Hand-over after the visit to the server maker, for a hot-plug server power supply.

They are launching a rack server that takes two supplies side by side at its back. The two share the load, and a technician swaps either one without tools while the server runs. They want 200,000 a year at a factory cost of 60 dollars at most.

**Electrical**
- Mains 200 to 240 V in; 12 V, 1000 W out; 12 V standby at 2.5 A.
- Full output through a 10 ms mains gap.
- Insulation to IEC 62368-1, earthed case.

**Fixed by the server**
- Bay opening 68.5 mm wide, 41 mm high.
- Socket for a 1.6 mm board edge: 2 x 23 contacts, 2.54 mm pitch, key in the seventh place from the left. It is centred in the bay, with the board's middle 4.8 mm above the bay floor, and takes in 10 mm of board.
- A latch slot in the bay's right wall, 33 to 39 mm above the floor and 3 mm deep. Its front edge is 191.5 mm ahead of the seated board's tip.
- C14 mains inlet on the technician's side. Their cords have moulded plugs 17 to 19 mm wide and up to 28 mm long across the face.

**Size and mass**
- 250 mm overall at most, everything included.
- 1.1 kg at most.

**Handling**
- It locks by itself when pushed home. One thumb frees it with 25 N or less.
- It must not come out, or go in, with the cord plugged. A 50 N push on the release must not defeat that.
- Sockets stick, so the grip must stand a 150 N pull. Room for two fingers.

**Air**
- Air reaches it from the socket end at up to 40 °C and leaves on the technician's side. The supply moves its own air and may warm it by 20 K.
- A status lamp must be visible from the technician's side.

## Design

**What the numbers ask for**

1000 W at 12 V is 83 A, so the output end is a copper problem. I estimate about 60 W of loss at full load. At a 15 K rise that needs 60 / (1.13 × 1005 × 0.015) = 3.5 l/s of air at 40 °C. The mechanical cases are 150 N on the handle, 25 N on the release, and 50 N on the release with a cord in place.

**Fitting a fan and an inlet into 68.5 x 41**

A 40 mm fan, 28 mm deep, gives 24 CFM (11.3 l/s) free, which leaves pressure for a crowded case. Two sheets of 0.8 mm above and below it would make 41.6 mm, too high for the bay. So the case is 38.8 mm high, and floor and cover are cut away round the fan. Only the front plate rises to 40.4 mm there.

The inlet goes beside the fan. Lying flat, its 31 mm flange and the fan need 71 mm. On its side the flange is 23.6 mm wide, and both fit in a 68 mm case. The fan can't go at the other end, where the 59 mm wide card edge leaves the case.

**Two lanes on one board**

The board's top is at 5.6 mm, and the cover leaves 32.1 mm above it at its lowest. For the mains gap, the bulk capacitor may fall from about 379 V to 312 V. With 680 µF that releases 15.7 J, or 14 ms at 1.1 kW. With 470 µF it is 9.9 ms before any tolerance. The 680 µF can is 30 x 50 mm, so it lies down.

The transistor heat sinks stand beside it, not in line with it. In line, their 41 mm would bring the 225.3 mm module to 266 mm, past the limit. The main transformer and the 12 V stage follow toward the card edge. A separate 48 W standby transformer feeds the fan (10 W), the controllers and the 30 W standby output.

**Cooling the hot parts**

Six transistors stand in pairs on two T-shaped aluminium sinks, one M3 screw through each pair. Both sinks are sawn from one extrusion, which saves a die. A tinned copper arch over the output stage carries 65 A and works as a heat sink in the air stream. Its legs are 10 x 1.5 mm, so 65 / 15 = 4.3 A/mm². Soft silicone pads take heat from the rectifiers under the board into the floor. The rectifiers themselves aren't in the model yet.

**A case that lets the board drop in**

The board reaches 10.5 mm beyond the case. If the rear wall belonged to the tray, the board would have to be threaded through it. So the tray has floor, left wall and front, and the cover has top, right wall and rear grille. The cover comes down over the card edge last.

Both are 0.8 mm galvanised steel from progressive dies, with inside bend radii of 0.8 mm and relief cuts. Aluminium would be lighter, but I budget 1.01 kg with steel, and the cost aim decides for steel. Three floor tongues and four M3 screws hold the cover. Drawn collars give the screws 1.8 mm of thread, 3.6 turns.

**Keeping mains off the steel**

I work to 2.5 mm between mains parts and the earthed case. The height doesn't allow that everywhere: lead ends are 1.8 mm above the floor, and under the cover the main transformer has 1.1 mm, the PFC choke 1.3 mm, the capacitor 1.6 mm and the heat sinks 2.1 mm. Polycarbonate film of 0.25 mm lines both faces there. The earth lead has its own screw and clinched standoff, between toothed washers.

The fan and lamp leads cross the mains side, where a chafed lead could put mains on the 12 V side. So they run together in a silicone rubber sleeve with a 0.5 mm wall, rated as reinforced insulation. Dabs of the capacitor's adhesive hold it to the can, about 1.5 mm clear of the heat sinks. Like the plugs on the board, it isn't drawn.

**A rigid handle round the fan**

A folding handle needs pivots and more pieces. A rigid U, 27.8 mm out, still keeps the length under 250 mm, so cost settles it. Two fingers of 18 mm need 36 mm. In glass-filled nylon, the U's thick arms would leave 33 mm between them, and its braced corners only 22 mm of straight bar. So it is a strap of stainless 304, 12 x 2 mm, bent from strip and deburred, with 37.6 mm between its arms. With 150 N at mid-bar and the ends taken as free, the moment is 150 × 39.6 / 4 = 1,485 N·mm. The section modulus is 12 × 2² / 6 = 8 mm³, so the strap sees 186 MPa. I order the strip cold-rolled to a yield of at least 350 MPa.

Each foot is held to a steel ear by two M2.5 screws, because on one the handle could swing up and down. The strap gives them 2 mm of thread, 4.4 turns. The left ear is part of the tray's wall. The right one is on a flat bracket between fan and inlet, whose pegs pass 75 N to floor and cover. The perforated front plate carries none of it.

**One spring that latches and checks for the cord**

A moulded lever, a coil spring and a separate cord flap would do the job with three pieces. I use one leaf of 1 mm stainless 420, hardened to 50 HRC and riveted inside the cover's right wall. It carries the catch, which stands 2.5 mm out, and a blade beside the inlet's mouth.

The thumb pushes a red PC-ABS tab toward the fan. The blade is 8.8 mm from the inlet's axis, so a 17 mm plug leaves it 0.3 mm to move. A 19 mm plug springs it 0.7 mm outward, and a flared lip leads that plug in. The catch's 6.5 mm position leaves 0.5 mm of play behind the bay's edge.

**Bought parts**

Fan, inlet, lamp, magnetics, capacitor, semiconductors and fasteners are stock types or wound to order. The inlet and the lamp holder snap into the front plate, and four push rivets hold the fan.

**Order of assembly**

1. Clinch the standoffs into the tray; lay in the floor liner and gap pads.
2. Screw the transistors to their sinks, solder the board, lower it in and fasten six screws. Fasten the earth lug.
3. Set in the bracket, screw on the handle, snap in inlet and lamp, then fit the fan. Plug in the sleeved leads and stick their sleeve to the capacitor.
4. Fit top liner, leaf and tab to the cover. The window for the leaf is open at the top, so the cover drops straight on.
5. Drive four cover screws; add the label and the fan's air seal.

**Check against the brief**

- Bay: met. 68 x 40.4 mm, with only the catch beyond, in its slot.
- Length: met, 225.3 mm.
- Mass: 1.01 kg budgeted against 1.1 kg; to be weighed.
- Socket: met in outline. Board 1.6 mm thick, middle at 4.8 mm, 10.5 mm out, key slot in the seventh place.
- Latch slot: met. The catch lies 36.4 to 37.4 mm up and 2.5 mm out.
- 1000 W from 200 to 240 V, load sharing and live swapping: to be tested with two modules.
- Standby: 38 W remains after the fan, against 30 W plus controllers; to be tested.
- Mains gap: 14 ms nominal. With the capacitor 20% low and the resonant parts at their limits I estimate 10.2 ms; to be tested. That leaves 2% for the capacitor's ageing, which must be worked out; a greater loss calls for a larger can.
- Air: 15 K if the fan delivers 3.5 l/s through the full case and past the handle; to be tested.
- Locking by itself and release: the ramp behind the catch lets it spring in, and I estimate about 20 N to free it; to be tested.
- Cord lock at 50 N: I estimate 1.1 mm of catch still out with a 17 mm plug. Side play in the bay can take 0.5 mm of that and the tip's radius 0.4 mm, which leaves 0.2 mm of square face: the blade must become stiffer. On the way in, the ramp turns a push into up to 1.8 times as much sideways, still to be worked out. To be tested early, also by pushing the supply in with the cord plugged, and with the leaf's peak stress of about 850 MPa.
- Pull of 150 N: to be tested. For a pull at mid-bar I calculate bending stresses of 186 MPa in the handle and 57 MPa in the bracket; a pull close to one arm loads that side up to twice as much. The strap sits 1.4 mm off the ears' middle, which can add 75 × 1.4 / 1.28 = 82 MPa in them; I have yet to set the one-sided case against the sheet's yield.
- Two fingers: met for fingers of up to 18 mm, which need 36 mm. There is 37.6 mm between the arms and 24.8 mm of depth. Still to be tested with hands, also when the exhaust has warmed the steel to 40 + 15 = 55 °C.
- Inlet and plugs: to be tested. The tab's lower edge is 31.5 mm up, which leaves 1.3 mm over a 28 mm plug. An edge 1 mm lower would leave 0.3 mm, and the play of inlet and leaf can use that up. The price is a little less room for the thumb, on a tab 7 mm high. Larger rewirable plugs still hit it.
- Lamp: met, in the front plate above the inlet.
- Insulation and earth: to be tested, with the leads' sleeve in place.
- Cost: not costed, so the 60 dollars stay open until the parts are priced for 200,000 a year. Steel case, rigid handle, one-leaf latch and shared extrusion serve it.

Two more weak spots remain. The board may sag about 0.7 mm at 40 g, which leaves 1.1 mm under the lead ends; it needs another standoff. The standby transformer must be bought with 1% leakage at most, because its clamp would overheat at 2%.

design.py (build123d, millimetres) builds the pieces and their assembly, and ends with product, the parts list, where each made piece names the folder of its shop programs. Its other words: bodies: what moves as one, the first standing still; joins: how the copies of a body hold; joints: a tree, each at 0 in the pose drawn; stops: copies that meet at the end of a range; cables: drawn only; order: each copy with the way it comes from, and how far; show: about six seconds of the product at work; part_of: the larger machine; limbs: a latch, tab or flap that bends as part of its piece; yearly: how many are made in a year; spec: the ratings, loads, sizes and flows of such a product; tools: tool points with their payload. Part 1 of 2:

FILE: design.py
"""Hot-plug server power supply, 12 V, 1000 W. x across, y from the front plate to the card edge, z up."""

import math

from build123d import *


# Case
W, L, H, H_FAN = 68, 187, 38.8, 40.4
T, R = 0.8, 0.8  # sheet, inside bend radius
B = T + R  # a bend ends this far from the outside faces
RELIEF, SEAM = 1, 0.2
TONGUES, TONGUE_L = (22.5, 96, 171.5), 11  # the floor's tongues, in notches of the cover's wall
LIP_H = 8
PEG_Y, PEG_L, PEG_H = 154, 10, 39.4  # the left wall's peg through the cover's edge
SIDE_SCREW = (12.4, 32.6)  # y, z
REAR_SCREWS = [(182.2, 11), (182.2, 28.8)]
TOP_SCREW, TOP_TAB_W = (4.4, 70), 8  # x, y
FLANGE_L, FLANGE_H = 16, 36  # the front plate's return flange
HOOK_Y, HOOK_L = 6.5, 4  # the front plate hooks into the cover
VENT, VENT_PITCH, VENTS, VENT_Z, GRILLE_Z = 4.3, 5.5, (11, 5), 22, 7.5
CSK_D, CSK_HOLE, CSK_CONE, COLLAR_H = 5.4, 3.4, 120, 1  # sheet and collar give an M3 screw 3.6 turns
LABEL_AT, LABEL_W, LABEL_L, LABEL_T = (W / 2, 117), 50, 124, 0.1
PAN, PAN_DEEP = (LABEL_W + 0.6, LABEL_L + 0.6, 1.3), 0.3  # the label lies in a shallow pan, so the bay can't scrape it off
FILM = 0.25

# Fan 40 x 28 and its guard
FAN_X, FAN_Z, FAN_S, FAN_L, FAN_PITCH, FAN_HOLE = 21.6, H_FAN / 2, 40, 28, 32, 3.5
FAN_BORE, FAN_HUB, FAN_FLANGE, VANES, BLADES = 38, 23.5, 4, 7, 5
FAN_BAY = (FAN_X + FAN_S / 2 + SEAM, T + FAN_L + 0.5)  # floor and cover are cut away to this x and y
GUARD_D, GUARD_HUB, GUARD_SIDE, GUARD_BAR, SPOKE_W = 39, 21, 20, 1.3, 1.5
BROW_W = 37.4  # the front plate follows the fan beyond the case
SEAL_L, SEAL_T, SEAL_SQUEEZE = 2.8, 1.5, 0.7  # drawn free; the fan's back squeezes it and shuts the gap to the cover
FAN_RIVETS = [(FAN_X + i * FAN_PITCH / 2, FAN_Z + k * FAN_PITCH / 2) for i in (-1, 1) for k in (-1, 1)]

# Handle: a rigid strap, its feet screwed to an ear of the left wall and to that of a bracket between fan and inlet
HANDLE_W, HANDLE_OUT, HANDLE_Z = 2 * FAN_X, 27.8, 19.3
STRAP_H, STRAP_T, STRAP_R, STRAP_END = 12, 2, 2, -0.9  # thin arms leave room for two fingers of 18
EAR_L, EAR_H, EAR_HOLE_Y, EAR_PITCH = 7.8, STRAP_H, -4.4, 6
EAR_SCREW, EAR_CSK, EAR_HOLE = 2.5, 4.7, 2.8
BRACKET_L, BRACKET_PEGS, BRACKET_PLAY = 13, (5, 11), 0.1  # its pegs take the pull into floor and cover

# Inlet: IEC 60320 C14, on its side
INLET_X, INLET_Z, INLET_FACE, INLET_L = 55.6, 16.2, (23.6, 31, 3), 15.5
INLET_CUT, INLET_CORNER = (20, 27.5), 5  # the stock snap-in cut-out, with two corners cut on the earth side
RECESS, PIN, PIN_PITCH, EARTH_OFF = (16.3, 24.25, 17), (4, 2), 14, 4
INLET_PINS = [(INLET_X - EARTH_OFF / 2, INLET_Z + k * PIN_PITCH / 2) for k in (-1, 1)] + [(INLET_X + EARTH_OFF / 2, INLET_Z)]  # neutral, line, earth
TAG_L = 6
LAMP_AT, LAMP_HOLE, BEZEL_D = (48.3, 35), 4.2, 5.8

# Latch
WINDOW_X, WINDOW_Z = (54, W - T - B), INLET_Z + INLET_FACE[1] / 2
WEB_X, WEB_TOP, WEB_FRONT = 64.4, 37.4, -13  # the leaf's upright web, by its left face
BLADE_Z, BLADE_GAP, SKID_Z = 19, 1.2, WINDOW_Z + 0.3  # web and rim ride just over the sill, which stops the latch from twisting past a plug
FLARE_L, FLARE, FLARE_TOP = 4, 25, 29.7  # the guard's lip leads in a plug of up to 19 x 28
SHELF_X, SHELF_END, RIM_FRONT = 57.7, 33, -9  # the shelf's length and its stiffening rim
LEAF_KINKS, LEAF_END, LEAF_Z, SCALLOP = (35, 48), 69, (20, 14.5), 3.2
LEAF_RIVETS, RIVET_D, RIVET_HEAD = [(53, 29.4), (63.3, 29.4)], 3, 4.2
CATCH_Y, CATCH_L, CATCH_OUT, CATCH_PLAY, SHOULDER = 6.5, 7, 2.5, 0.5, 2.8
PRONG_X, PRONG_W, PRONG_L, BARB, BARB_Y = 60, 2.6, 7.5, 0.4, -15.5
TAB_X, TAB_Z, TAB_L, TAB_SLIT = (59, 62.2), (31.5, 38.5), 9.8, 1  # its lower edge clears a 28 plug by 1.3
LEAF_T, LEAF_R, LEAF_RELIEF, LATCH_SWING = 1, 1.5, 1.3, 4.5  # strip, inside bend radius, bend relief, degrees

# Main board and what stands on it
PCB_T, PCB_Z = 1.6, 4
PCB_TOP = PCB_Z + PCB_T
PCB_X, PCB_Y, PCB_NOSE = (2, 65), (32, 185.5), (43, 25.5)
EDGE_X, EDGE_OUT = (4.5, 63.5), 10.5
CONTACTS, FINGER_L, KEY, KEY_W = [W / 2 + 2.54 * (k - 11) for k in range(23)], 7, 6, 1.8  # the socket's key takes the seventh place
POSTS = [(5.9, 60.3), (61.1, 29.5), (27.5, 142), (5.9, 181), (61.1, 181), (61.1, 128)]
EARTH_AT, POST_D, POST_FIT = (62, 22), 4.2, 0.08
WASHER_T, LUG_T, LUG_L = 0.4, 0.7, 4.6
SINK_X, SINK_STEM, SINK_W, SINK_H, SINK_DECK, FIN, FINS = 21.5, 3, 22.2, 30, (21.5, 23.3), 1.2, 7
LEG_PITCH, PFC_Y, LLC_Y = 12.5, 86.75, 107.5
LEG_Y = (-LEG_PITCH / 2, LEG_PITCH / 2)
PFC_SINK, LLC_SINK = (2 * LEG_PITCH, LEG_Y, LEG_Y), (15, (0,), (-5, 0))  # length, clamp holes, solder pins
SINK_PINS = [(SINK_X, at + y) for at, sink in ((PFC_Y, PFC_SINK), (LLC_Y, LLC_SINK)) for y in sink[2]]
SINK_PIN, SINK_PIN_GRIP, SINK_PIN_HOLE, KNURL = 1.3, 4, 5, 0.1
LEGS = [PFC_Y - LEG_PITCH / 2, PFC_Y + LEG_PITCH / 2, LLC_Y]  # half bridges: mains, fast, resonant
FET_HOLE_Z, FET_TAB, SINK_HOLE, PAD_T = 17.1, 2.7, 3.4, 0.25
FET_X = SINK_STEM / 2 + PAD_T
FET_PINS = [(FET_X + 7.1, -2.54), (FET_X + 3.3, 0), (FET_X + 7.1, 2.54)]  # TO-220F, staggered for creepage: gate, drain, source
FUSE_AT, FUSE_SIZE, FUSE_PINS = (57, 38.6), (5.8, 22.5), [(0, 0), (4.4, 2.5)]  # 5 x 20 over its caps and sleeve
CHOKE_AT, CHOKE_SIZE, CHOKE_PINS = (47, 63.5), (30, 15), [(-7, 5.5), (1, 5.5), (9, 5.5)]  # winding, winding, screen
FILTERS, FILTER_SIZE, FILTER_PINS = [(36.7, 44), (14.4, 44)], (20, 10), [(-2.5, -6.3), (2.5, -6.3), (2.5, 6.3), (-2.5, 6.3)]
BULK_D, BULK_L, BULK_VENT, BULK_LIFT, BED = 30, 50, 3.5, 0.5, (16, 40, 2.5)  # its vent needs 3 free
BULK_AT = (49.5, CHOKE_AT[1] + CHOKE_SIZE[1] / 2 + BULK_VENT + BULK_L / 2)
BULK_PINS = [(x, BULK_L / 2 + 1.5) for x in (-5, 5)]
MAIN_AT, MAIN_SIZE, MAIN_PINS = (47.5, 143), (32, 26, 31), [(-9.5, -10.5), (-3.5, -10.5)]  # PQ32/30
MAIN_BLADES, BLADE = [(x, 10) for x in (-11, 0, 11)], (7, 1.2)
RESONANT_AT, RESONANT_SIZE, RESONANT_PINS = (23, 122.5), (20.5, 14, 17), [(7.5, -4.5), (7.5, 4.5)]  # PQ20/16
STANDBY_AT, STANDBY_SIZE = (12.8, 142), (20.5, 20, 21)  # PQ20/20
STANDBY_PINS = [(7.5, -7.5), (2.5, -7.5), (-4, -7.5), (-7.5, -7.5), (-4, 7.5), (4, 7.5)]
LEAD_D, LEAD_L, LEAD_PLAY = 1, 3, 0.3
RECTIFIER_Y, RECTIFIER_PAIRS, GAP_PAD = 160, (35.6, 58.1), (11.5, 7, 2.5)  # the pads are drawn free; the lower rectifiers squeeze them
OUTPUT_AT, OUTPUT_SIZE, OUTPUT_LEGS, OUTPUT_LEG = (47, 163.3), (10, 13, 12), [(0, -4.5), (0, 4.5)], (4.5, 2)
BAR_X, BAR_Y, BAR_TALL, BAR_T, BAR_LEG, BAR_LIFT = (23.4, 63), (159, 177), 27, 1.5, 10, 3
BAR_LEGS = [(x, BAR_Y[1] - BAR_LEG / 2) for x in BAR_X]
CARD_AT, CARD_L, CARD_H = (3.2, 75.3), 56.4, 30
HEADER_X, HEADER_Z, HEADER_PITCH, HEADER_PIN = 8.3, 2.5, 2, 0.5
HEADER_U = [2.2 + k * HEADER_PITCH for k in range(27) if k not in (8, 11, 14, 17, 20, 23)]  # pins left out for creepage
MAINS_PLUG, FAN_PLUG, LAMP_PLUG = (54.4, 29.8), (5.3, 160.5), (5.3, 171.8)  # pin 1

MIN, MID, MAX = Align.MIN, Align.CENTER, Align.MAX
UP, DOWN = (MID, MID, MIN), (MID, MID, MAX)
X, Y, Z = Vector(1, 0, 0), Vector(0, 1, 0), Vector(0, 0, 1)


def outline(*corners):
    """A face from corners (x, y) or (x, y, radius)."""
    with BuildSketch(mode=Mode.PRIVATE) as face:
        points = [c[:2] for c in corners]
        clockwise = sum(a[0] * b[1] - a[1] * b[0] for a, b in zip(points, points[1:] + points[:1])) < 0
        Polygon(*points[::-1] if clockwise else points, align=None)
        for x, y, radius in (c for c in corners if len(c) == 3):
            fillet(face.vertices().sort_by_distance((x, y, 0))[0], radius)
    return face.sketch


def span(x0, x1, y0, y1, radius=0):
    """A rectangle between its sides."""
    return outline(*[(x, y, radius) if radius else (x, y) for x, y in ((x0, y0), (x1, y0), (x1, y1), (x0, y1))])


def bend(start, a, b, length, t=T, r=R):
    """A square bend: its axis runs from start along a x b, its metal from direction a round to b."""
    with BuildPart(mode=Mode.PRIVATE) as arc:
        with BuildSketch(Plane(start, a, a.cross(b))):
            Circle(r + t)
            Circle(r, mode=Mode.SUBTRACT)
            Rectangle(r + t, r + t, align=MIN, mode=Mode.INTERSECT)
        extrude(amount=length)
    return arc.part


def facing(point, normal):
    return Plane(point, z_dir=normal).location


def moved(points, at):
    return [(at[0] + x, at[1] + y) for x, y in points]


# Screw seats on the sheet's outside: (point, outward normal)
COVER_SEATS = [(Vector(W, y, z), X) for y, z in (SIDE_SCREW, *REAR_SCREWS)] + [(Vector(*TOP_SCREW, H), Z)]
COLLARS = [(point - normal * T, normal) for point, normal in COVER_SEATS]
EAR_SEATS = [(Vector(x, EAR_HOLE_Y, HANDLE_Z + k * EAR_PITCH / 2), way) for x, way in ((0, -X), (HANDLE_W, X)) for k in (-1, 1)]  # two on the left, two on the right
STRAP_SEATS = [(point - normal * T - Vector(FAN_X, 0, HANDLE_Z), normal) for point, normal in EAR_SEATS]  # in the handle's own coordinates
RIVET_SEATS = [(Vector(W, y, z), X) for y, z in LEAF_RIVETS]


def guard_windows():
    """The four windows of the fan guard, between curved spokes, about the fan's axis."""
    with BuildSketch(mode=Mode.PRIVATE) as spoke:
        x = (GUARD_SIDE + SPOKE_W) / 2
        with BuildLine():
            Line((x, FAN_S / 2), (x, 16))
            TangentArc((x, 16), (6.8, 6.8), tangent=(0, -1))
        trace(line_width=SPOKE_W)
    with BuildSketch(mode=Mode.PRIVATE) as windows:
        Circle(GUARD_D / 2)
        Rectangle(GUARD_SIDE, FAN_S)
        Rectangle(HANDLE_W - 2 * T, GUARD_SIDE)
        Rectangle(HANDLE_W, H_FAN - 2 * GUARD_BAR, mode=Mode.INTERSECT)
        Circle(GUARD_HUB / 2, mode=Mode.SUBTRACT)
        with PolarLocations(0, 4):
            add(spoke.sketch, mode=Mode.SUBTRACT)
        fillet(windows.vertices().filter_by(lambda v: math.hypot(v.X, v.Y) < GUARD_HUB / 2 + 0.01), 0.5)
    return windows.sketch


def bracket_notch():
    """In the fan bay's edge, for a peg of the handle bracket."""
    return span(FAN_BAY[0] - 1, HANDLE_W + BRACKET_PLAY, BRACKET_PEGS[0] - BRACKET_PLAY, BRACKET_PEGS[1] + BRACKET_PLAY)


def inlet_section(play=0):
    """The cut-out, or with play the inlet's body, about its middle."""
    w, h, c = INLET_CUT[0] / 2 - play, INLET_CUT[1] / 2 - play, INLET_CORNER
    return outline((-w, -h, 1), (w - c, -h), (w, c - h), (w, h - c), (w - c, h), (-w, h, 1))


def make_tray():
    right = W - T  # outside of the lips and the return flange
    brow = [FAN_X + k * BROW_W / 2 for k in (-1, 1)]
    ear = [HANDLE_Z + k * EAR_H / 2 for k in (-1, 1)]
    tab = [TOP_SCREW[1] + k * TOP_TAB_W / 2 for k in (-1, 1)]
    through = [INLET_Z + k * (INLET_CUT[1] / 2 - INLET_CORNER + 2) for k in (-1, 1)]  # here the cut-out runs through the return flange's bend
    end, gap = L - T - SEAM, TONGUE_L / 2 + RELIEF
    lips = [(a + gap, b - gap, LIP_H) for a, b in zip(TONGUES, TONGUES[1:])] + [(TONGUES[-1] + gap, end, REAR_SCREWS[1][1] + 4)]
    with BuildPart() as tray:
        with BuildSketch():  # floor
            add(outline((B, 0), (B + T, 0, 0.5), (B + T, FAN_BAY[1], 1), (*FAN_BAY, 1), (FAN_BAY[0], B), (right - B, B), (right - B, end), (B, end)))
            add(bracket_notch(), mode=Mode.SUBTRACT)
            for y in TONGUES:
                add(span(right - B - 2, W, y - TONGUE_L / 2, y + TONGUE_L / 2, 0.5))
                for k in (-1, 1):
                    add(span(right - B - T, W, y + k * TONGUE_L / 2, y + k * gap, 0.4), mode=Mode.SUBTRACT)
            with Locations(*POSTS, EARTH_AT):
                Circle(POST_D / 2, mode=Mode.SUBTRACT)
        extrude(amount=T)
        add(bend((B, 0, B), -Z, -X, end))
        with BuildSketch(Plane.YZ):  # left wall, with the left ear and the peg
            add(outline((0, B), (end, B), (end, H - T, 1), (0, H - T, 1)))
            add(span(-EAR_L, 2, *ear, 0.5))
            add(span(PEG_Y - PEG_L / 2, PEG_Y + PEG_L / 2, H - 3, PEG_H, 0.5))
            add(span(*tab, H - T - B, H), mode=Mode.SUBTRACT)
            for y in (tab[0] - RELIEF, tab[1]):
                add(span(y, y + RELIEF, H - T - B - T, H, 0.4), mode=Mode.SUBTRACT)
        extrude(amount=T)
        add(bend((B, tab[0], H - T - B), -X, Z, TOP_TAB_W))
        with BuildSketch(Plane.XY.offset(H - 2 * T)):  # tab for the top screw
            add(outline((B, tab[0]), (TOP_SCREW[0] + 3, tab[0], 1), (TOP_SCREW[0] + 3, tab[1], 1), (B, tab[1])))
        extrude(amount=T)
        for y0, y1, top in lips:  # right lips and the rear post
            add(bend((right - B, y0, B), X, -Z, y1 - y0))
            with BuildSketch(Plane.YZ.offset(right - T)):
                add(outline((y0, B), (y1, B), (y1, top, 1), (y0, top, 1)))
            extrude(amount=T)
        add(bend((FAN_BAY[0], B, B), -Y, -Z, right - B - RELIEF / 2 - FAN_BAY[0]))
        with BuildSketch(Plane.XZ):  # front plate
            left, hook = T + 2 * SEAM, WINDOW_X[0] - B
            add(outline((left, B + T, 0.5), (brow[0] + RELIEF, B + T, 0.5), (brow[0] + RELIEF, 0, 1), (brow[1], 0, 1), (brow[1], B + T, 0.5),
                        (FAN_BAY[0], B + T, 0.5), (FAN_BAY[0], B), (right - B - RELIEF / 2, B), (right - B - RELIEF / 2, B + RELIEF / 2),
                        (right - B, B + RELIEF / 2), (right - B, WINDOW_Z),
                        (hook - T, WINDOW_Z, 0.4), (hook - T, WINDOW_Z + RELIEF, 0.4), (hook, WINDOW_Z + RELIEF), (hook, H, 0.5),
                        (brow[1], H), (brow[1], H_FAN, 1.4), (brow[0], H_FAN, 1.4), (brow[0], H - T), (left, H - T, 0.5)))
            with Locations((FAN_X, FAN_Z)):
                add(guard_windows(), mode=Mode.SUBTRACT)
            with Locations(*FAN_RIVETS):
                Circle(FAN_HOLE / 2, mode=Mode.SUBTRACT)
            with Locations(LAMP_AT):
                Circle(LAMP_HOLE / 2, mode=Mode.SUBTRACT)
            with Locations((INLET_X, INLET_Z)):
                add(inlet_section(), mode=Mode.SUBTRACT)
            add(span(INLET_X, W, *through), mode=Mode.SUBTRACT)
            add(span(HANDLE_W - 2, HANDLE_W + SEAM, ear[0] - RELIEF, ear[1] + RELIEF, 0.4), mode=Mode.SUBTRACT)
        extrude(amount=-T)
        add(bend((hook, B, WINDOW_Z + RELIEF), -Y, X, H - T - WINDOW_Z - RELIEF))
        with BuildSketch(Plane.YZ.offset(WINDOW_X[0] - T)):  # hook
            y0, y1 = HOOK_Y - HOOK_L / 2, HOOK_Y + HOOK_L / 2
            add(outline((B, WINDOW_Z + RELIEF), (y1, WINDOW_Z + RELIEF, 2), (y1, H, 0.4), (y0, H, 0.4), (y0, H - T), (B, H - T)))
        extrude(amount=T)
        for z0, z1 in ((B + RELIEF / 2, through[0]), (through[1], FLANGE_H)):
            add(bend((right - B, B, z0), -Y, X, z1 - z0))
        with BuildSketch(Plane.YZ.offset(right - T)):  # return flange
            add(outline((B, B + RELIEF / 2), (FLANGE_L, B + RELIEF / 2, 2), (FLANGE_L, FLANGE_H, 1), (B, FLANGE_H)))
            add(span(0, B + T, *through, 0.4), mode=Mode.SUBTRACT)
        extrude(amount=T)
        with Locations(*[facing(*seat) for seat in COLLARS]):  # drawn and tapped M3
            Cylinder((3 + T) / 2, T + COLLAR_H, align=DOWN)
            Hole(1.5, T + COLLAR_H)
        with Locations(*[facing(*seat) for seat in EAR_SEATS[:2]]):
            CounterSinkHole(EAR_HOLE / 2, EAR_CSK / 2, T, CSK_CONE)
    return tray.part


def make_bracket():
    """The handle's right ear on a beam from floor to cover, cut back above for the fan's leads."""
    (front, rear), ear, face = BRACKET_PEGS, [HANDLE_Z + k * EAR_H / 2 for k in (-1, 1)], T + SEAM
    top = H - T - BRACKET_PLAY
    with BuildPart() as bracket:
        with BuildSketch(Plane.YZ.offset(HANDLE_W - T)):
            add(outline((-EAR_L, ear[0], 0.5), (face, ear[0], 0.4), (face, ear[0] - 3, 2), (front, 2 * B, 2), (front, 0, 0.2), (rear, 0, 0.2), (rear, T), (BRACKET_L, T, 0.5),
                        (BRACKET_L, top, 0.5), (rear, top), (rear, H, 0.2), (front, H, 0.2), (front, ear[1], 3), (-EAR_L, ear[1], 0.5)))
        extrude(amount=T)
        with Locations(*[facing(*seat) for seat in EAR_SEATS[2:]]):
            CounterSinkHole(EAR_HOLE / 2, EAR_CSK / 2, T, CSK_CONE)
    return bracket.part

def make_cover():
    slot, notch = (CATCH_Y - CATCH_PLAY, CATCH_Y + CATCH_L + CATCH_PLAY), TONGUE_L / 2 + SEAM
    grille = (0, W - B - RELIEF)
    with BuildPart() as cover:
        with BuildSketch(Plane.XY.offset(H - T)):  # top
            add(outline((0, FAN_BAY[1], 0.5), (*FAN_BAY, 1), (FAN_BAY[0], T + SEAM, 0.5), (WINDOW_X[0] - 1, T + SEAM), (WINDOW_X[0], 0), (W - B, 0),
                        (W - B, L - B - T), (grille[1], L - B - T), (grille[1], L - B), (0, L - B)))
            add(span(-1, T + SEAM, PEG_Y - PEG_L / 2 - SEAM, PEG_Y + PEG_L / 2 + SEAM), mode=Mode.SUBTRACT)
            add(span(WINDOW_X[0] - T - SEAM, WINDOW_X[0] + SEAM, HOOK_Y - HOOK_L / 2, HOOK_Y + HOOK_L / 2 + 0.3), mode=Mode.SUBTRACT)
            add([span(W - B - 0.4, W, *slot), bracket_notch()], mode=Mode.SUBTRACT)
        extrude(amount=T)
        for z, mode in ((H - T, Mode.ADD), (H, Mode.SUBTRACT)):
            with BuildSketch(Plane((*LABEL_AT, z - PAN_DEEP))):
                RectangleRounded(*PAN)
            extrude(amount=PAN_DEEP, taper=-45, mode=mode)
        for y0, y1 in ((0, slot[0]), (slot[1], L - B - T)):
            add(bend((W - B, y0, H - B), Z, X, y1 - y0))
        with BuildSketch(Plane.YZ.offset(W - T)):  # right wall
            add(outline((0, 0, 0.5), (L, 0, 0.5), (L, H - B - T, 0.5), (L - B - T, H - B - T), (L - B - T, H - B), (0, H - B)))
            add(span(*slot, WEB_TOP - LEAF_T - CATCH_PLAY, H), mode=Mode.SUBTRACT)
            for y in TONGUES:
                add(span(y - notch, y + notch, -1, T), mode=Mode.SUBTRACT)
        extrude(amount=T)
        add(bend((grille[0], L - B, H - B), Y, Z, grille[1] - grille[0]))
        with BuildSketch(Plane.XZ.offset(-L)):  # rear grille, backed by the tray's ends and open below for the card edge
            add(outline((grille[0], H - B), (grille[0], 0, 0.5), (EDGE_X[0] - 1, 0, 0.5), (EDGE_X[0] - 1, GRILLE_Z, 1), (EDGE_X[1] + 1, GRILLE_Z, 1),
                        (EDGE_X[1] + 1, 0, 0.5), (W - T - SEAM, 0, 0.5), (W - T - SEAM, H - B - T, 0.5), (grille[1], H - B - T), (grille[1], H - B)))
            with Locations((W / 2, VENT_Z)), GridLocations(VENT_PITCH, VENT_PITCH, *VENTS):
                RectangleRounded(VENT, VENT, 0.6, mode=Mode.SUBTRACT)
        extrude(amount=T)
        with Locations(*[facing(*seat) for seat in COVER_SEATS]):
            CounterSinkHole(CSK_HOLE / 2, CSK_D / 2, T, CSK_CONE)
        with Locations(*[facing(*seat) for seat in RIVET_SEATS]):
            CounterSinkHole(RIVET_D / 2 + 0.05, RIVET_HEAD / 2, T, 90)
    return cover.part

def make_latch():
    """A spring-tempered leaf, riveted at its rear. It carries a stiff shelf with the catch, the cord guard and a barbed prong for the tab."""
    t, wall, blade_end = LEAF_T, W - T, -INLET_FACE[2] - BLADE_GAP
    top, left, right = WEB_TOP - t - LEAF_R, SHELF_X + t + LEAF_R, WEB_X - LEAF_R  # where the shelf leaves its bends
    tongue = (CATCH_Y - SHOULDER, CATCH_Y + CATCH_L + SHOULDER)  # its shoulders rest on the wall
    guard_end, leaf_front = tongue[0] - LEAF_RELIEF, tongue[1] + LEAF_RELIEF
    prong, tip = (PRONG_X - PRONG_W / 2, PRONG_X + PRONG_W / 2), WEB_FRONT - PRONG_L
    lip = Vector(WEB_X + t / 2, WEB_FRONT - 1)
    with BuildPart() as latch:
        with BuildSketch():
            with BuildLine():
                FilletPolyline(lip - FLARE_L * Y.rotate(Axis.Z, FLARE), lip, (lip.X, LEAF_KINKS[0]), (wall - t / 2, LEAF_KINKS[1]), (wall - t / 2, LEAF_END), radius=4 + t / 2)
            trace(line_width=t)
        extrude(amount=top)
        with BuildSketch(Plane.YZ):  # cord guard and leaf; the scallop behind the shelf spreads the stress
            add(outline((WEB_FRONT, top), (WEB_FRONT, FLARE_TOP), (tip, FLARE_TOP), (tip, BLADE_Z), (blade_end, BLADE_Z, 0.6), (blade_end, SKID_Z, 0.6),
                        (guard_end, SKID_Z, 0.6), (guard_end, top)))
            add(outline((leaf_front, top), (leaf_front, LEAF_Z[0], 2), (SHELF_END - 8, LEAF_Z[0], 2), (SHELF_END - 2, LEAF_Z[1], 2), (LEAF_END, LEAF_Z[1], 2),
                        (LEAF_END, top, 2), (LEAF_KINKS[1] + 2, top, 2), (SHELF_END + 6, top - SCALLOP, 8), (SHELF_END, top - SCALLOP, 3), (SHELF_END, top)))
            with Locations(*LEAF_RIVETS):
                Circle(RIVET_D / 2 + 0.05, mode=Mode.SUBTRACT)
        extrude(amount=W, mode=Mode.INTERSECT)
        for y0, y1 in ((WEB_FRONT, guard_end), (leaf_front, SHELF_END)):
            add(bend((right, y0, top), Z, X, y1 - y0, t, LEAF_R))
        with BuildSketch(Plane.XY.offset(WEB_TOP - t)):  # shelf, prong and catch
            add(outline((right, WEB_FRONT), (right, SHELF_END), (left, SHELF_END), (left, RIM_FRONT - LEAF_RELIEF), (SHELF_X, RIM_FRONT - LEAF_RELIEF, 0.6), (SHELF_X, WEB_FRONT, 0.4),
                        (prong[0], WEB_FRONT, 0.3), (prong[0], BARB_Y), (prong[0] - BARB, BARB_Y), (prong[0], BARB_Y - 1.5), (prong[0], tip, 0.5), (prong[1], tip, 0.5),
                        (prong[1], WEB_FRONT, 0.3)))
            add(outline((right, tongue[0]), (wall, tongue[0], 0.4), (wall, CATCH_Y), (W + CATCH_OUT, CATCH_Y, 0.4), (W + CATCH_OUT, CATCH_Y + 1.2, 0.6),
                        (wall, CATCH_Y + CATCH_L), (wall, tongue[1], 0.4), (right, tongue[1])))
        extrude(amount=t)
        add(bend((left, RIM_FRONT, top), -X, Z, SHELF_END - RIM_FRONT, t, LEAF_R))
        with BuildSketch(Plane.YZ.offset(SHELF_X)):  # rim: the skid on the sill, and the stop
            add(outline((RIM_FRONT, top), (RIM_FRONT, SKID_Z, 0.6), (SHELF_END, SKID_Z, 0.6), (SHELF_END, top)))
        extrude(amount=t)
    return latch.part


def tab_socket():
    """The room for the latch's prong in the thumb tab, and the slit that leaves the tab's wing free to spring over the barb."""
    with BuildPart(mode=Mode.PRIVATE) as socket:
        with Locations((PRONG_X, WEB_FRONT, WEB_TOP - LEAF_T / 2)):
            Box(PRONG_W + 0.1, PRONG_L + 0.3, LEAF_T + 0.05, align=(MID, MAX, MID))
            Box(PRONG_W + 1, 0.3, LEAF_T + 0.05, align=(MID, MAX, MID))
        with Locations((PRONG_X - PRONG_W / 2 - 0.05, WEB_FRONT, TAB_Z[1] - 4.2)):
            Box(TAB_SLIT, PRONG_L + 0.3, 5, align=(MIN, MAX, MIN))
    return socket.part


def make_tab():
    """Moulded along x, parted at its left face."""
    front, shoulder, wing = WEB_FRONT - TAB_L, 1.8, 1.4
    with BuildPart() as tab:
        with BuildSketch(Plane.YZ.offset(TAB_X[0])):
            add(span(front, WEB_FRONT, *TAB_Z, 0.6))
        extrude(amount=WEB_X + 0.7 - TAB_X[0], taper=1)
        with BuildSketch():  # the thumb's hollow
            add(outline((TAB_X[1], front - 1), (W, front - 1), (W, WEB_FRONT - shoulder + 0.6), (TAB_X[1], WEB_FRONT - shoulder - 0.6, 0.8)))
        extrude(amount=H, mode=Mode.SUBTRACT)
        with BuildSketch(Plane.YZ.offset(TAB_X[0])):  # wing round the prong
            add(span(front, WEB_FRONT, TAB_Z[1] - 4, TAB_Z[1], 0.6))
        with BuildSketch(Plane.YZ.offset(TAB_X[0] - wing)):
            add(span(front + 0.1, WEB_FRONT - 0.1, TAB_Z[1] - 2.9, TAB_Z[1] - 0.1, 0.6))
        loft()
        with BuildSketch(Plane.YZ.offset(TAB_X[0])):  # pad on top
            add(span(front + 4.5, WEB_FRONT - 2, TAB_Z[1] - 1, TAB_Z[1] + 0.5, 0.3))
        extrude(amount=2.4, taper=1)
        with BuildSketch(Plane.YZ.offset(TAB_X[1])):  # studs
            with Locations((front + 3.7, sum(TAB_Z) / 2)), GridLocations(1.7, 1.5, 4, 4):
                Rectangle(1.2, 1)
        extrude(amount=0.3, taper=20)
        add(tab_socket(), mode=Mode.SUBTRACT)
        with Locations((TAB_X[0], BARB_Y + 0.05, WEB_TOP - LEAF_T / 2)):  # window for the barb
            Box(2, 1.8, LEAF_T + 0.05, align=(MAX, MAX, MID), mode=Mode.SUBTRACT)
    return tab.part


def make_handle():
    """A bent strap, about the middle of the fan's face. Its feet stand inside the ears and are tapped."""
    side, front = HANDLE_W / 2 - T - STRAP_T / 2, -HANDLE_OUT + STRAP_T / 2
    with BuildPart() as handle:
        with BuildSketch(Plane.XY.offset(-STRAP_H / 2)):
            with BuildLine():
                FilletPolyline((-side, STRAP_END), (-side, front), (side, front), (side, STRAP_END), radius=STRAP_R + STRAP_T / 2)
            trace(line_width=STRAP_T)
        extrude(amount=STRAP_H)
        with Locations(*[facing(*seat) for seat in STRAP_SEATS]):
            Hole(EAR_SCREW / 2, STRAP_T)
    return handle.part


def make_top_label():
    with BuildPart() as label:
        with BuildSketch():
            RectangleRounded(LABEL_W, LABEL_L, 1)
        extrude(amount=LABEL_T)
    return label.part


def make_hub_label():
    with BuildPart() as label:
        Cylinder(GUARD_HUB / 2 - 0.5, LABEL_T, align=UP)
    return label.part


def make_seal():
    with BuildPart() as seal:
        with BuildSketch():
            RectangleRounded(FAN_S, SEAL_L, 0.5)
        extrude(amount=SEAL_T)
    return seal.part


def make_floor_liner():
    """Under the board and beside the control card."""
    r, end = 1, PCB_Y[1]
    x = T + FILM + r
    with BuildPart() as liner:
        with BuildSketch(Plane.XY.offset(T)):
            add(outline((x, FAN_BAY[1] + 1), (PCB_NOSE[0], FAN_BAY[1] + 1, 1), (PCB_NOSE[0], INLET_L + 1, 1), (POSTS[1][0] - 3.5, INLET_L + 1, 1),
                        (POSTS[1][0] - 3.5, POSTS[1][1] + 3.5, 2), (PCB_X[1], POSTS[1][1] + 3.5, 1), (PCB_X[1], POSTS[4][1] - 3.5, 1),
                        (POSTS[4][0] - 3.5, POSTS[4][1] - 3.5, 2), (POSTS[4][0] - 3.5, end, 1), (POSTS[3][0] + 3.5, end, 1),
                        (POSTS[3][0] + 3.5, POSTS[3][1] - 3.5, 2), (x, POSTS[3][1] - 3.5)))
            with Locations(POSTS[2]):
                Circle(POST_D / 2 + 0.2, mode=Mode.SUBTRACT)
            for (u, y), side in ((POSTS[0], 0), (POSTS[5], W)):
                add(SlotCenterPoint((side, y), (u, y), POST_D + 1, mode=Mode.PRIVATE), mode=Mode.SUBTRACT)
            add(span(RECTIFIER_PAIRS[0] - GAP_PAD[0] / 2 - 1, W, *[RECTIFIER_Y + k * (GAP_PAD[1] / 2 + 1) for k in (-1, 1)], 1), mode=Mode.SUBTRACT)
        extrude(amount=FILM)
        y0, y1 = POSTS[0][1] + 6, PEG_Y
        add(bend((x, y0, T + FILM + r), -Z, -X, y1 - y0, FILM, r))
        with BuildSketch(Plane.YZ.offset(T)):
            add(outline((y0, T + FILM + r), (y1, T + FILM + r), (y1, PCB_TOP + CARD_H, 2), (y0, PCB_TOP + CARD_H, 2)))
        extrude(amount=FILM)
    return liner.part


def make_top_liner():
    """Over the mains side."""
    with BuildPart() as liner:
        with BuildSketch():
            add(span(TOP_SCREW[0] + 4, W - B - 0.4, SHELF_END + 1, MAIN_AT[1] + MAIN_SIZE[1] / 2 + 4, 2))
        extrude(amount=FILM)
    return liner.part


def fet_places():
    """Each half bridge: the high side on the right of its sink, the low side on the left."""
    return [Location((SINK_X, y, PCB_TOP), (0, 0, turn)) for y in LEGS for turn in (0, 180)]


def make_main_board():
    notch = [TOP_SCREW[1] + k * (TOP_TAB_W / 2 + 1) for k in (-1, 1)]  # passes the top screw's tab
    (left, right), (front, rear), deep = PCB_X, PCB_Y, TOP_SCREW[0] + 3.5
    corners = [(left, front), (PCB_NOSE[0], front), PCB_NOSE, (right, PCB_NOSE[1]), (right, rear - 1.5), (EDGE_X[1], rear), (EDGE_X[1], L + EDGE_OUT),
               (EDGE_X[0], L + EDGE_OUT), (EDGE_X[0], rear), (left, rear), (left, notch[1]), (deep, notch[1]), (deep, notch[0]), (left, notch[0])]
    with BuildPart() as board:
        with BuildSketch():
            add(outline(*[(*corner, 1) for corner in corners]))
            with Locations((CONTACTS[KEY], L + EDGE_OUT)):
                SlotOverall(2 * FINGER_L + KEY_W, KEY_W, rotation=90, mode=Mode.SUBTRACT)
            with Locations(*POSTS):
                Circle(1.6, mode=Mode.SUBTRACT)
            with Locations(*SINK_PINS):
                Circle((SINK_PIN + LEAD_PLAY) / 2, mode=Mode.SUBTRACT)
            with Locations(*moved(CHOKE_PINS, CHOKE_AT), *moved(BULK_PINS, BULK_AT), *moved(MAIN_PINS, MAIN_AT), *moved(RESONANT_PINS, RESONANT_AT),
                           *moved(STANDBY_PINS, STANDBY_AT), *moved(FUSE_PINS, FUSE_AT), *[pin for at in FILTERS for pin in moved(FILTER_PINS, at)],
                           *[(SINK_X + k * x, leg + k * y) for leg in LEGS for k in (-1, 1) for x, y in FET_PINS]):
                Circle((LEAD_D + LEAD_PLAY) / 2, mode=Mode.SUBTRACT)
            with Locations(*[(HEADER_X, CARD_AT[1] + u) for u in HEADER_U]):
                Circle((HEADER_PIN + LEAD_PLAY) / 2, mode=Mode.SUBTRACT)
            for places, (long, thick), turn in ((moved(MAIN_BLADES, MAIN_AT), BLADE, 0), (moved(OUTPUT_LEGS, OUTPUT_AT), OUTPUT_LEG, 0), (BAR_LEGS, (BAR_LEG, BAR_T), 90)):
                with Locations(*places):
                    SlotOverall(long + thick + LEAD_PLAY, thick + LEAD_PLAY, rotation=turn, mode=Mode.SUBTRACT)
        extrude(amount=PCB_T)
    return board.part


def make_control_card():
    with BuildPart() as card:
        with BuildSketch():
            add(span(0, CARD_L, 0, CARD_H, 1))
            with Locations(*[(u, HEADER_Z) for u in HEADER_U]):
                Circle((HEADER_PIN + LEAD_PLAY) / 2, mode=Mode.SUBTRACT)
        extrude(amount=PCB_T)
    return card.part


def sink_profile():
    """A stem for the transistors under a finned deck."""
    pitch = (SINK_W - FIN) / (FINS - 1)
    fins = [(SINK_W / 2 - k * pitch - dx, z, 0.4) for k in range(FINS) for dx, z in ((0, SINK_DECK[1]), (0, SINK_H), (FIN, SINK_H), (FIN, SINK_DECK[1]))]
    stem = [(SINK_STEM / 2, 0, 0.4), (SINK_STEM / 2, SINK_DECK[0], 0.8), (SINK_W / 2, SINK_DECK[0], 0.4)]
    return outline(*stem, *fins[1:-1], *[(-x, z, r) for x, z, r in stem[::-1]])


def make_sink(length, holes, pins):
    with BuildPart() as sink:
        with BuildSketch(Plane.XZ):
            add(sink_profile())
        extrude(amount=length / 2, both=True)
        with Locations(*[facing((SINK_STEM / 2, y, FET_HOLE_Z), X) for y in holes]):
            Hole(SINK_HOLE / 2, SINK_STEM)
        with Locations(*[facing((0, y, 0), -Z) for y in pins]):
            Hole(SINK_PIN / 2, SINK_PIN_HOLE)
    return sink.part


def make_pfc_sink():
    return make_sink(*PFC_SINK)


def make_llc_sink():
    return make_sink(*LLC_SINK)


def make_pad():
    """About its screw hole."""
    with BuildPart() as pad:
        with BuildSketch():
            add(span(-6, 6, -13.5, 3.5, 1))
            Circle(1.6, mode=Mode.SUBTRACT)
        extrude(amount=PAD_T)
    return pad.part


def make_gap_pad():
    with BuildPart() as pad:
        with BuildSketch():
            RectangleRounded(*GAP_PAD[:2], 1)
        extrude(amount=GAP_PAD[2])
    return pad.part


def make_bus_bar():
    """An arch along the air stream: it brings the right rectifiers' return over to the left, and is the output stage's heat sink."""
    (left, right), (front, rear), leg = BAR_X, BAR_Y, BAR_Y[1] - BAR_LEG
    with BuildPart() as bar:
        with BuildSketch(Plane.XZ.offset(-rear)):
            with BuildLine():
                FilletPolyline((left, -LEAD_L), (left, BAR_TALL), (right, BAR_TALL), (right, -LEAD_L), radius=1.5 * BAR_T)
            trace(line_width=BAR_T)
        extrude(amount=rear - front)
        with BuildSketch(Plane.YZ):  # it stands clear of the parts ahead of its legs
            add(span(0, leg, -H, BAR_LIFT, 1))
        extrude(amount=W, mode=Mode.SUBTRACT)
    return bar.part


# Bought parts


def make_fan_frame():
    """Along z from the outlet face; x and y are the product's x and -z."""
    with BuildPart() as frame:
        with BuildSketch():
            RectangleRounded(FAN_S, FAN_S, 3.5)
            Circle(FAN_BORE / 2, mode=Mode.SUBTRACT)
        extrude(amount=FAN_L)
        Cylinder(FAN_HUB / 2, 9, align=UP)
        with BuildSketch(Plane.XY.offset(2.5)):  # guide vanes
            with PolarLocations((FAN_BORE + FAN_HUB) / 4, VANES, start_angle=-80):
                Rectangle((FAN_BORE - FAN_HUB) / 2 + 1, 0.8)
        extrude(amount=6.5)
        with GridLocations(FAN_PITCH, FAN_PITCH, 2, 2):
            Cylinder(FAN_HOLE / 2, FAN_FLANGE, align=UP, mode=Mode.SUBTRACT)
        with Locations((0, 0, FAN_FLANGE)), GridLocations(FAN_PITCH, FAN_PITCH, 2, 2):
            Cylinder(FAN_HOLE / 2 + 0.45, FAN_L, align=UP, mode=Mode.SUBTRACT)
        with BuildSketch(Plane.XZ.offset(FAN_S / 2)):  # pockets in the top
            for x in (-16, 9.4):
                add(outline((x, 23), (x + 6.6, 23), (x + 6.6, 7)))
        extrude(amount=-1.5, mode=Mode.SUBTRACT)
        with Locations((FAN_S / 2, -10.5, 0)):  # channel for the leads
            Box(12, 5, 4.4, mode=Mode.SUBTRACT)
    return frame.part


def make_fan_rotor():
    low, high = 9.5, FAN_L - 0.5
    with BuildPart() as blade:
        for z, turn in ((low + 0.5, 0), ((low + high) / 2, 22), (high - 1, 58)):
            with BuildSketch(Plane.XY.offset(z).rotated((0, 0, turn))):
                add(span(FAN_HUB / 2 - 1.5, FAN_BORE / 2 - 0.5, -0.6, 0.6))
        loft()
    with BuildPart() as rotor:
        with Locations((0, 0, low)):
            Cylinder(FAN_HUB / 2 - 0.3, high - low, align=UP)
        with PolarLocations(0, BLADES):
            add(blade.part)
    return rotor.part


def make_push_rivet():
    grip, r = T + FAN_FLANGE, FAN_HOLE / 2 - 0.05
    with BuildPart() as rivet:
        with BuildSketch(Plane.XZ):
            add(outline((0, 1), (3.6, 1, 0.4), (3.6, 0), (r, 0), (r, -grip), (r + 0.4, -grip), (r - 0.4, -grip - 3), (0, -grip - 3)))
        revolve(axis=Axis.Z)
        with Locations((0, 0, -T)):  # the shank is split
            Box(4 * r, 1.4, grip + 3, align=DOWN, mode=Mode.SUBTRACT)
    return rivet.part

def make_inlet():
    """About the middle of its cut-out; the flange lies before y = 0."""
    (w, h, depth), cut_h = RECESS, INLET_CUT[1]
    with BuildPart() as inlet:
        with BuildSketch(Plane.XZ):
            RectangleRounded(*INLET_FACE[:2], 1.2)
        extrude(amount=INLET_FACE[2])
        fillet(inlet.edges().group_by(Axis.Y)[0], 0.5)
        with BuildSketch(Plane.XZ):
            add(inlet_section(0.2))
        extrude(amount=-INLET_L)
        with BuildSketch(Plane.YZ):  # snaps
            for k in (-1, 1):
                add(outline((T + 0.1, k * (cut_h / 2 - 0.3)), (T + 0.1, k * (cut_h / 2 + 0.7)), (7, k * (cut_h / 2 - 0.3))))
        extrude(amount=3, both=True)
        with BuildSketch(Plane.XZ.offset(INLET_FACE[2])):
            add(outline((-w / 2, -h / 2, 2.5), (w / 2 - 4.8, -h / 2, 1), (w / 2, 4.8 - h / 2, 1), (w / 2, h / 2 - 4.8, 1), (w / 2 - 4.8, h / 2, 1), (-w / 2, h / 2, 2.5)))
        extrude(amount=-depth, mode=Mode.SUBTRACT)
        with Locations(*[(x - INLET_X, INLET_L, z - INLET_Z) for x, z in INLET_PINS]):
            Box(PIN[0], 6, PIN[1], mode=Mode.SUBTRACT)
    return inlet.part


def make_inlet_pin(length):
    tip = RECESS[2] - INLET_FACE[2] - length
    with BuildPart() as pin:
        with Locations((0, tip, 0)):
            Box(PIN[0], INLET_L - tip, PIN[1], align=(MID, MIN, MID))
        chamfer(pin.edges().group_by(Axis.Y)[0], 0.5)
        with Locations((0, INLET_L, 0)):
            Box(PIN[0], TAG_L, 0.8, align=(MID, MIN, MID))
    return pin.part

def make_bezel():
    r = LAMP_HOLE / 2 - 0.05
    with BuildPart() as bezel:
        with BuildSketch(Plane.XZ):
            add(outline((1.5, 0.5), (1.9, 1), (BEZEL_D / 2, 1, 0.4), (BEZEL_D / 2, 0), (r, 0), (r, -T), (r + 0.35, -T), (r - 0.1, -3), (1.5, -3)))
        revolve(axis=Axis.Z)
    return bezel.part


def make_led():
    with BuildPart() as led:
        Cylinder(1.5, 5.2, align=UP)
        fillet(led.edges().sort_by(Axis.Z)[-1], 1.45)
        Cylinder(1.9, 1, align=UP)
        with GridLocations(2.54, 0, 2, 1):
            Box(0.5, 0.5, 4, align=DOWN)
    return led.part


def cross_recess(z, depth):
    with BuildPart(mode=Mode.PRIVATE) as cross:
        with Locations((0, 0, z)):
            Box(2.8, 0.7, depth, align=DOWN)
            Box(0.7, 2.8, depth, align=DOWN)
            Cone(0.4, 1.6, depth, align=DOWN, mode=Mode.INTERSECT)
    return cross.part


def make_flat_screw(d, head, length):
    """With a low countersunk head of 120 degrees, for thin sheet."""
    cone = (head - d) / 2 / math.tan(math.radians(CSK_CONE / 2))
    with BuildPart() as screw:
        Cylinder(d / 2, length, align=DOWN)
        Cone(d / 2, head / 2, cone, align=DOWN)
        add(cross_recess(0, 1.4), mode=Mode.SUBTRACT)
    return screw.part


def make_pan_screw(length):
    with BuildPart() as screw:
        Cylinder(2.8, 2.4, align=UP)
        fillet(screw.edges().sort_by(Axis.Z)[-1], 1.3)
        Cylinder(1.5, length, align=DOWN)
        add(cross_recess(2.4, 1.6), mode=Mode.SUBTRACT)
    return screw.part


def make_nut():
    """Square, so that the transistor's shoulder keeps it from turning."""
    with BuildPart() as nut:
        Box(5.5, 5.5, 2.4, align=UP)
        Hole(1.5)
    return nut.part


def make_leaf_rivet():
    """As set: its end is rolled over the leaf."""
    r, sink, grip = RIVET_D / 2, (RIVET_HEAD - RIVET_D) / 2, T + LEAF_T
    with BuildPart() as rivet:
        with BuildSketch(Plane.XZ):
            add(outline((1, 0), (r + sink, 0), (r, -sink), (r, -grip), (r + sink, -grip), (r + sink, -grip - 0.6, 0.4), (1, -grip - 0.6, 0.4)))
        revolve(axis=Axis.Z)
    return rivet.part


def make_ring(outside, bore, height):
    with BuildPart() as ring:
        Cylinder(outside / 2, height, align=UP)
        Hole(bore / 2)
    return ring.part


def make_earth_lug():
    with BuildPart() as lug:
        with BuildSketch():
            Circle(2.8)
            Rectangle(3, 5, align=(MID, MAX))
            Circle(1.6, mode=Mode.SUBTRACT)
        extrude(amount=LUG_T)
        with Locations((0, -LUG_L, 0)):
            Cylinder(1.4, 7, align=UP)
    return lug.part


def make_transistor():
    """TO-220F, standing beside the middle of its sink."""
    with BuildPart() as fet:
        with BuildSketch(Plane.XZ):
            add(outline((FET_X, 4.5), (FET_X + 4.7, 4.5), (FET_X + 4.7, 13.6), (FET_X + FET_TAB, 13.6), (FET_X + FET_TAB, FET_HOLE_Z + 3.3), (FET_X, FET_HOLE_Z + 3.3)))
        extrude(amount=5.1, both=True)
        with Locations(facing((FET_X + FET_TAB, 0, FET_HOLE_Z), X)):
            Hole(1.6, FET_TAB)
        for x, y in FET_PINS:
            with BuildSketch(Plane.XZ.offset(-y)):
                with BuildLine():
                    Polyline((FET_X + 2.8, 5), (FET_X + 2.8, 3.6), (x, 1.5), (x, -LEAD_L))
                    offset(amount=0.25)
                make_face()
            extrude(amount=0.5, both=True)
    return fet.part


def make_magnetic(size, pins, blades=(), foot=21):
    """A wound ferrite core on its bobbin's foot."""
    w, d, h = size
    with BuildPart() as part:
        Box(w, 0.75 * d, h, align=UP)
        with Locations((0, 0, h / 2)):
            Box(0.85 * w, d, 0.7 * h, mode=Mode.SUBTRACT)
            Cylinder(min(0.41 * w, d / 2), 0.7 * h)
        Box(min(w, foot), d, 2, align=UP)
        with Locations(*pins):
            Cylinder(LEAD_D / 2, LEAD_L, align=DOWN)
        for x, y in blades:
            with Locations((x, y, 2)):
                Box(*BLADE, LEAD_L + 2, align=DOWN)
    return part.part


def make_output_choke():
    """A gapped ferrite block on a copper staple."""
    with BuildPart() as choke:
        Box(*OUTPUT_SIZE, align=UP)
        with Locations(*OUTPUT_LEGS):
            Box(*OUTPUT_LEG, LEAD_L, align=DOWN)
    return choke.part


def make_fuse():
    """Upright, with one lead bent down beside it."""
    d, tall = FUSE_SIZE
    with BuildPart() as fuse:
        Cylinder(d / 2, tall, align=UP)
        with BuildLine() as lead:
            FilletPolyline(*[(*FUSE_PINS[k], z) for k, z in ((0, -LEAD_L), (0, tall + 2), (1, tall + 2), (1, -LEAD_L))], radius=1.5)
        with BuildSketch(Plane(lead.line @ 0)):
            Circle(0.4)
        sweep()
    return fuse.part


def make_sink_pin():
    with BuildPart() as pin:
        Cylinder((SINK_PIN + KNURL) / 2, SINK_PIN_GRIP, align=UP)
        Cylinder(SINK_PIN / 2, LEAD_L, align=DOWN)
    return pin.part


def make_choke(size, pins, axis):
    """A wound ring, standing on its base."""
    d, w = size
    with BuildPart() as choke:
        with Locations(facing((0, 0, d / 2 + 0.8), axis)):
            Cylinder(d / 2, w)
            Cylinder(0.15 * d, w, mode=Mode.SUBTRACT)
        fillet(choke.edges().filter_by(GeomType.CIRCLE), 0.12 * d)
        Box(*(0.8 * d, w)[::1 if axis == Y else -1], 1.5, align=UP)
        with Locations(*pins):
            Cylinder(LEAD_D / 2, LEAD_L, align=DOWN)
    return choke.part


def make_bulk_capacitor():
    axis = BULK_LIFT + BULK_D / 2
    with BuildPart() as can:
        with Locations(facing((0, 0, axis), Y)):
            Cylinder(BULK_D / 2, BULK_L)
        fillet(can.edges().filter_by(GeomType.CIRCLE), 1)
        for x, y in BULK_PINS:
            with BuildLine(Plane.YZ.offset(x)) as lead:
                FilletPolyline((BULK_L / 2 - 1, axis), (y, axis), (y, -LEAD_L), radius=1)
            with BuildSketch(Plane(lead.line @ 0, z_dir=Y)):
                Circle(LEAD_D / 2)
            sweep()
    return can.part


def make_bed():
    """The adhesive that the bulk capacitor is laid in."""
    with BuildPart() as bed:
        Box(*BED, align=UP)
        with Locations(facing((0, 0, BULK_LIFT + BULK_D / 2), Y)):
            Cylinder(BULK_D / 2, BULK_L, mode=Mode.SUBTRACT)
    return bed.part


def make_header():
    """Right-angled, in the control card's own coordinates."""
    out = HEADER_X - CARD_AT[0]
    with BuildPart() as header:
        with Locations((CARD_L / 2, HEADER_Z, PCB_T)):
            Box(HEADER_U[-1] - HEADER_U[0] + HEADER_PITCH, HEADER_PITCH, 1.5, align=UP)
        for u in HEADER_U:
            with Locations((u, HEADER_Z + HEADER_PIN / 2, out + HEADER_PIN / 2)):
                Box(HEADER_PIN, HEADER_PIN, out + 1, align=(MID, MAX, MAX))
                Box(HEADER_PIN, HEADER_Z + LEAD_L, HEADER_PIN, align=(MID, MAX, MAX))
    return header.part


if __name__ == "__main__":
    fan = Plane((FAN_X, T, FAN_Z), X, Y).location
    card = Plane((*CARD_AT, PCB_TOP), Y, X).location
    inlet = Location((INLET_X, 0, INLET_Z))
    fets = fet_places()
    on_pad = Plane((SINK_STEM / 2, 0, FET_HOLE_Z), Y, X).location
    clamp = FET_X + FET_TAB
    push_rivet, transistor, pad, nut = make_push_rivet(), make_transistor(), make_pad(), make_nut()
    sink_pin, gap_pad = make_sink_pin(), make_gap_pad()
    cover_screw, handle_screw = make_flat_screw(3, CSK_D, 3), make_flat_screw(EAR_SCREW, EAR_CSK, 3)
    board_screw, sink_screw, washer = make_pan_screw(5), make_pan_screw(12), make_ring(6, 3.2, WASHER_T)
    filter_choke = make_choke(FILTER_SIZE, FILTER_PINS, X)
    standoff, leaf_rivet, inlet_pin = make_ring(POST_D + POST_FIT, 3, PCB_Z), make_leaf_rivet(), make_inlet_pin(12.5)
    assembly = Compound(children=[
        Location() * make_tray(),  # Tray-1
        Location() * make_cover(),  # Cover-1
        Location() * make_bracket(),  # Handle bracket-1
        Location() * make_latch(),  # Latch-1
        Location() * make_tab(),  # Thumb tab-1
        Location((FAN_X, 0, HANDLE_Z)) * make_handle(),  # Handle-1
        Location((*LABEL_AT, H - PAN_DEEP)) * make_top_label(),  # Top label-1
        facing((FAN_X, 0, FAN_Z), -Y) * make_hub_label(),  # Hub label-1
        Location((FAN_X - 0.6, T + FAN_L - SEAL_SQUEEZE + SEAL_L / 2, H)) * make_seal(),  # Air seal-1
        Location() * make_floor_liner(),  # Floor liner-1
        Location((0, 0, H - PAN_DEEP - T - FILM)) * make_top_liner(),  # Top liner-1
        Location((0, 0, PCB_Z)) * make_main_board(),  # Main board-1
        card * make_control_card(),  # Control card-1
        card * make_header(),  # Card header-1
        Location((SINK_X, PFC_Y, PCB_TOP)) * make_pfc_sink(),  # PFC heat sink-1
        Location((SINK_X, LLC_Y, PCB_TOP)) * make_llc_sink(),  # LLC heat sink-1
        *[place * on_pad * pad for place in fets],  # Thermal pad
        *[place * transistor for place in fets[2:4]],  # GaN transistor
        *[place * transistor for place in fets[:2] + fets[4:]],  # MOSFET
        *[facing((SINK_X - clamp, y, PCB_TOP + FET_HOLE_Z), -X) * washer for y in LEGS],  # Spring washer
        *[facing((SINK_X - clamp - WASHER_T, y, PCB_TOP + FET_HOLE_Z), -X) * sink_screw for y in LEGS],  # Sink screw
        *[Plane((SINK_X + clamp, y, PCB_TOP + FET_HOLE_Z), Y, X).location * nut for y in LEGS],  # Sink nut
        *[Location((*at, PCB_TOP)) * sink_pin for at in SINK_PINS],  # Sink pin
        *[Location((x, RECTIFIER_Y, T)) * gap_pad for x in RECTIFIER_PAIRS],  # Gap pad
        Location((0, 0, PCB_TOP)) * make_bus_bar(),  # Bus bar-1
        Location((*OUTPUT_AT, PCB_TOP)) * make_output_choke(),  # Output choke-1
        Location((*FUSE_AT, PCB_TOP)) * make_fuse(),  # Mains fuse-1
        Location((*CHOKE_AT, PCB_TOP)) * make_choke(CHOKE_SIZE, CHOKE_PINS, Y),  # PFC choke-1
        *[Location((*at, PCB_TOP)) * filter_choke for at in FILTERS],  # Filter choke
        Location((*BULK_AT, PCB_TOP)) * make_bulk_capacitor(),  # Bulk capacitor-1
        Location((*BULK_AT, PCB_TOP)) * make_bed(),  # Capacitor bed-1
        Location((*MAIN_AT, PCB_TOP)) * make_magnetic(MAIN_SIZE, MAIN_PINS, MAIN_BLADES),  # Main transformer-1
        Location((*RESONANT_AT, PCB_TOP)) * make_magnetic(RESONANT_SIZE, RESONANT_PINS),  # Resonant choke-1
        Location((*STANDBY_AT, PCB_TOP)) * make_magnetic(STANDBY_SIZE, STANDBY_PINS),  # Standby transformer-1
        fan * make_fan_frame(),  # Fan frame-1
        fan * make_fan_rotor(),  # Fan rotor-1
        *[facing((x, 0, z), -Y) * push_rivet for x, z in FAN_RIVETS],  # Push rivet
        inlet * make_inlet(),  # Inlet-1
        *[Location((x, 0, z)) * inlet_pin for x, z in INLET_PINS[:2]],  # Inlet pin
        Location((INLET_PINS[2][0], 0, INLET_Z)) * make_inlet_pin(15.5),  # Inlet earth pin-1
        facing((LAMP_AT[0], 0, LAMP_AT[1]), -Y) * make_bezel(),  # Lamp bezel-1
        Plane((LAMP_AT[0], 4, LAMP_AT[1]), X, -Y).location * make_led(),  # Status LED-1
        *[facing(*seat) * leaf_rivet for seat in RIVET_SEATS],  # Latch rivet
        *[facing(*seat) * cover_screw for seat in COVER_SEATS],  # Cover screw
        *[facing(*seat) * handle_screw for seat in EAR_SEATS],  # Handle screw
        *[Location(at) * standoff for at in (*POSTS, EARTH_AT)],  # Standoff
        *[Location((*at, PCB_TOP)) * board_screw for at in POSTS],  # Board screw
        *[Location((*EARTH_AT, PCB_Z + z)) * washer for z in (0, WASHER_T + LUG_T)],  # Toothed washer
        Location((*EARTH_AT, PCB_Z + WASHER_T)) * make_earth_lug(),  # Earth lug-1
        Location((*EARTH_AT, PCB_Z + 2 * WASHER_T + LUG_T)) * board_screw,  # Earth screw-1
    ])
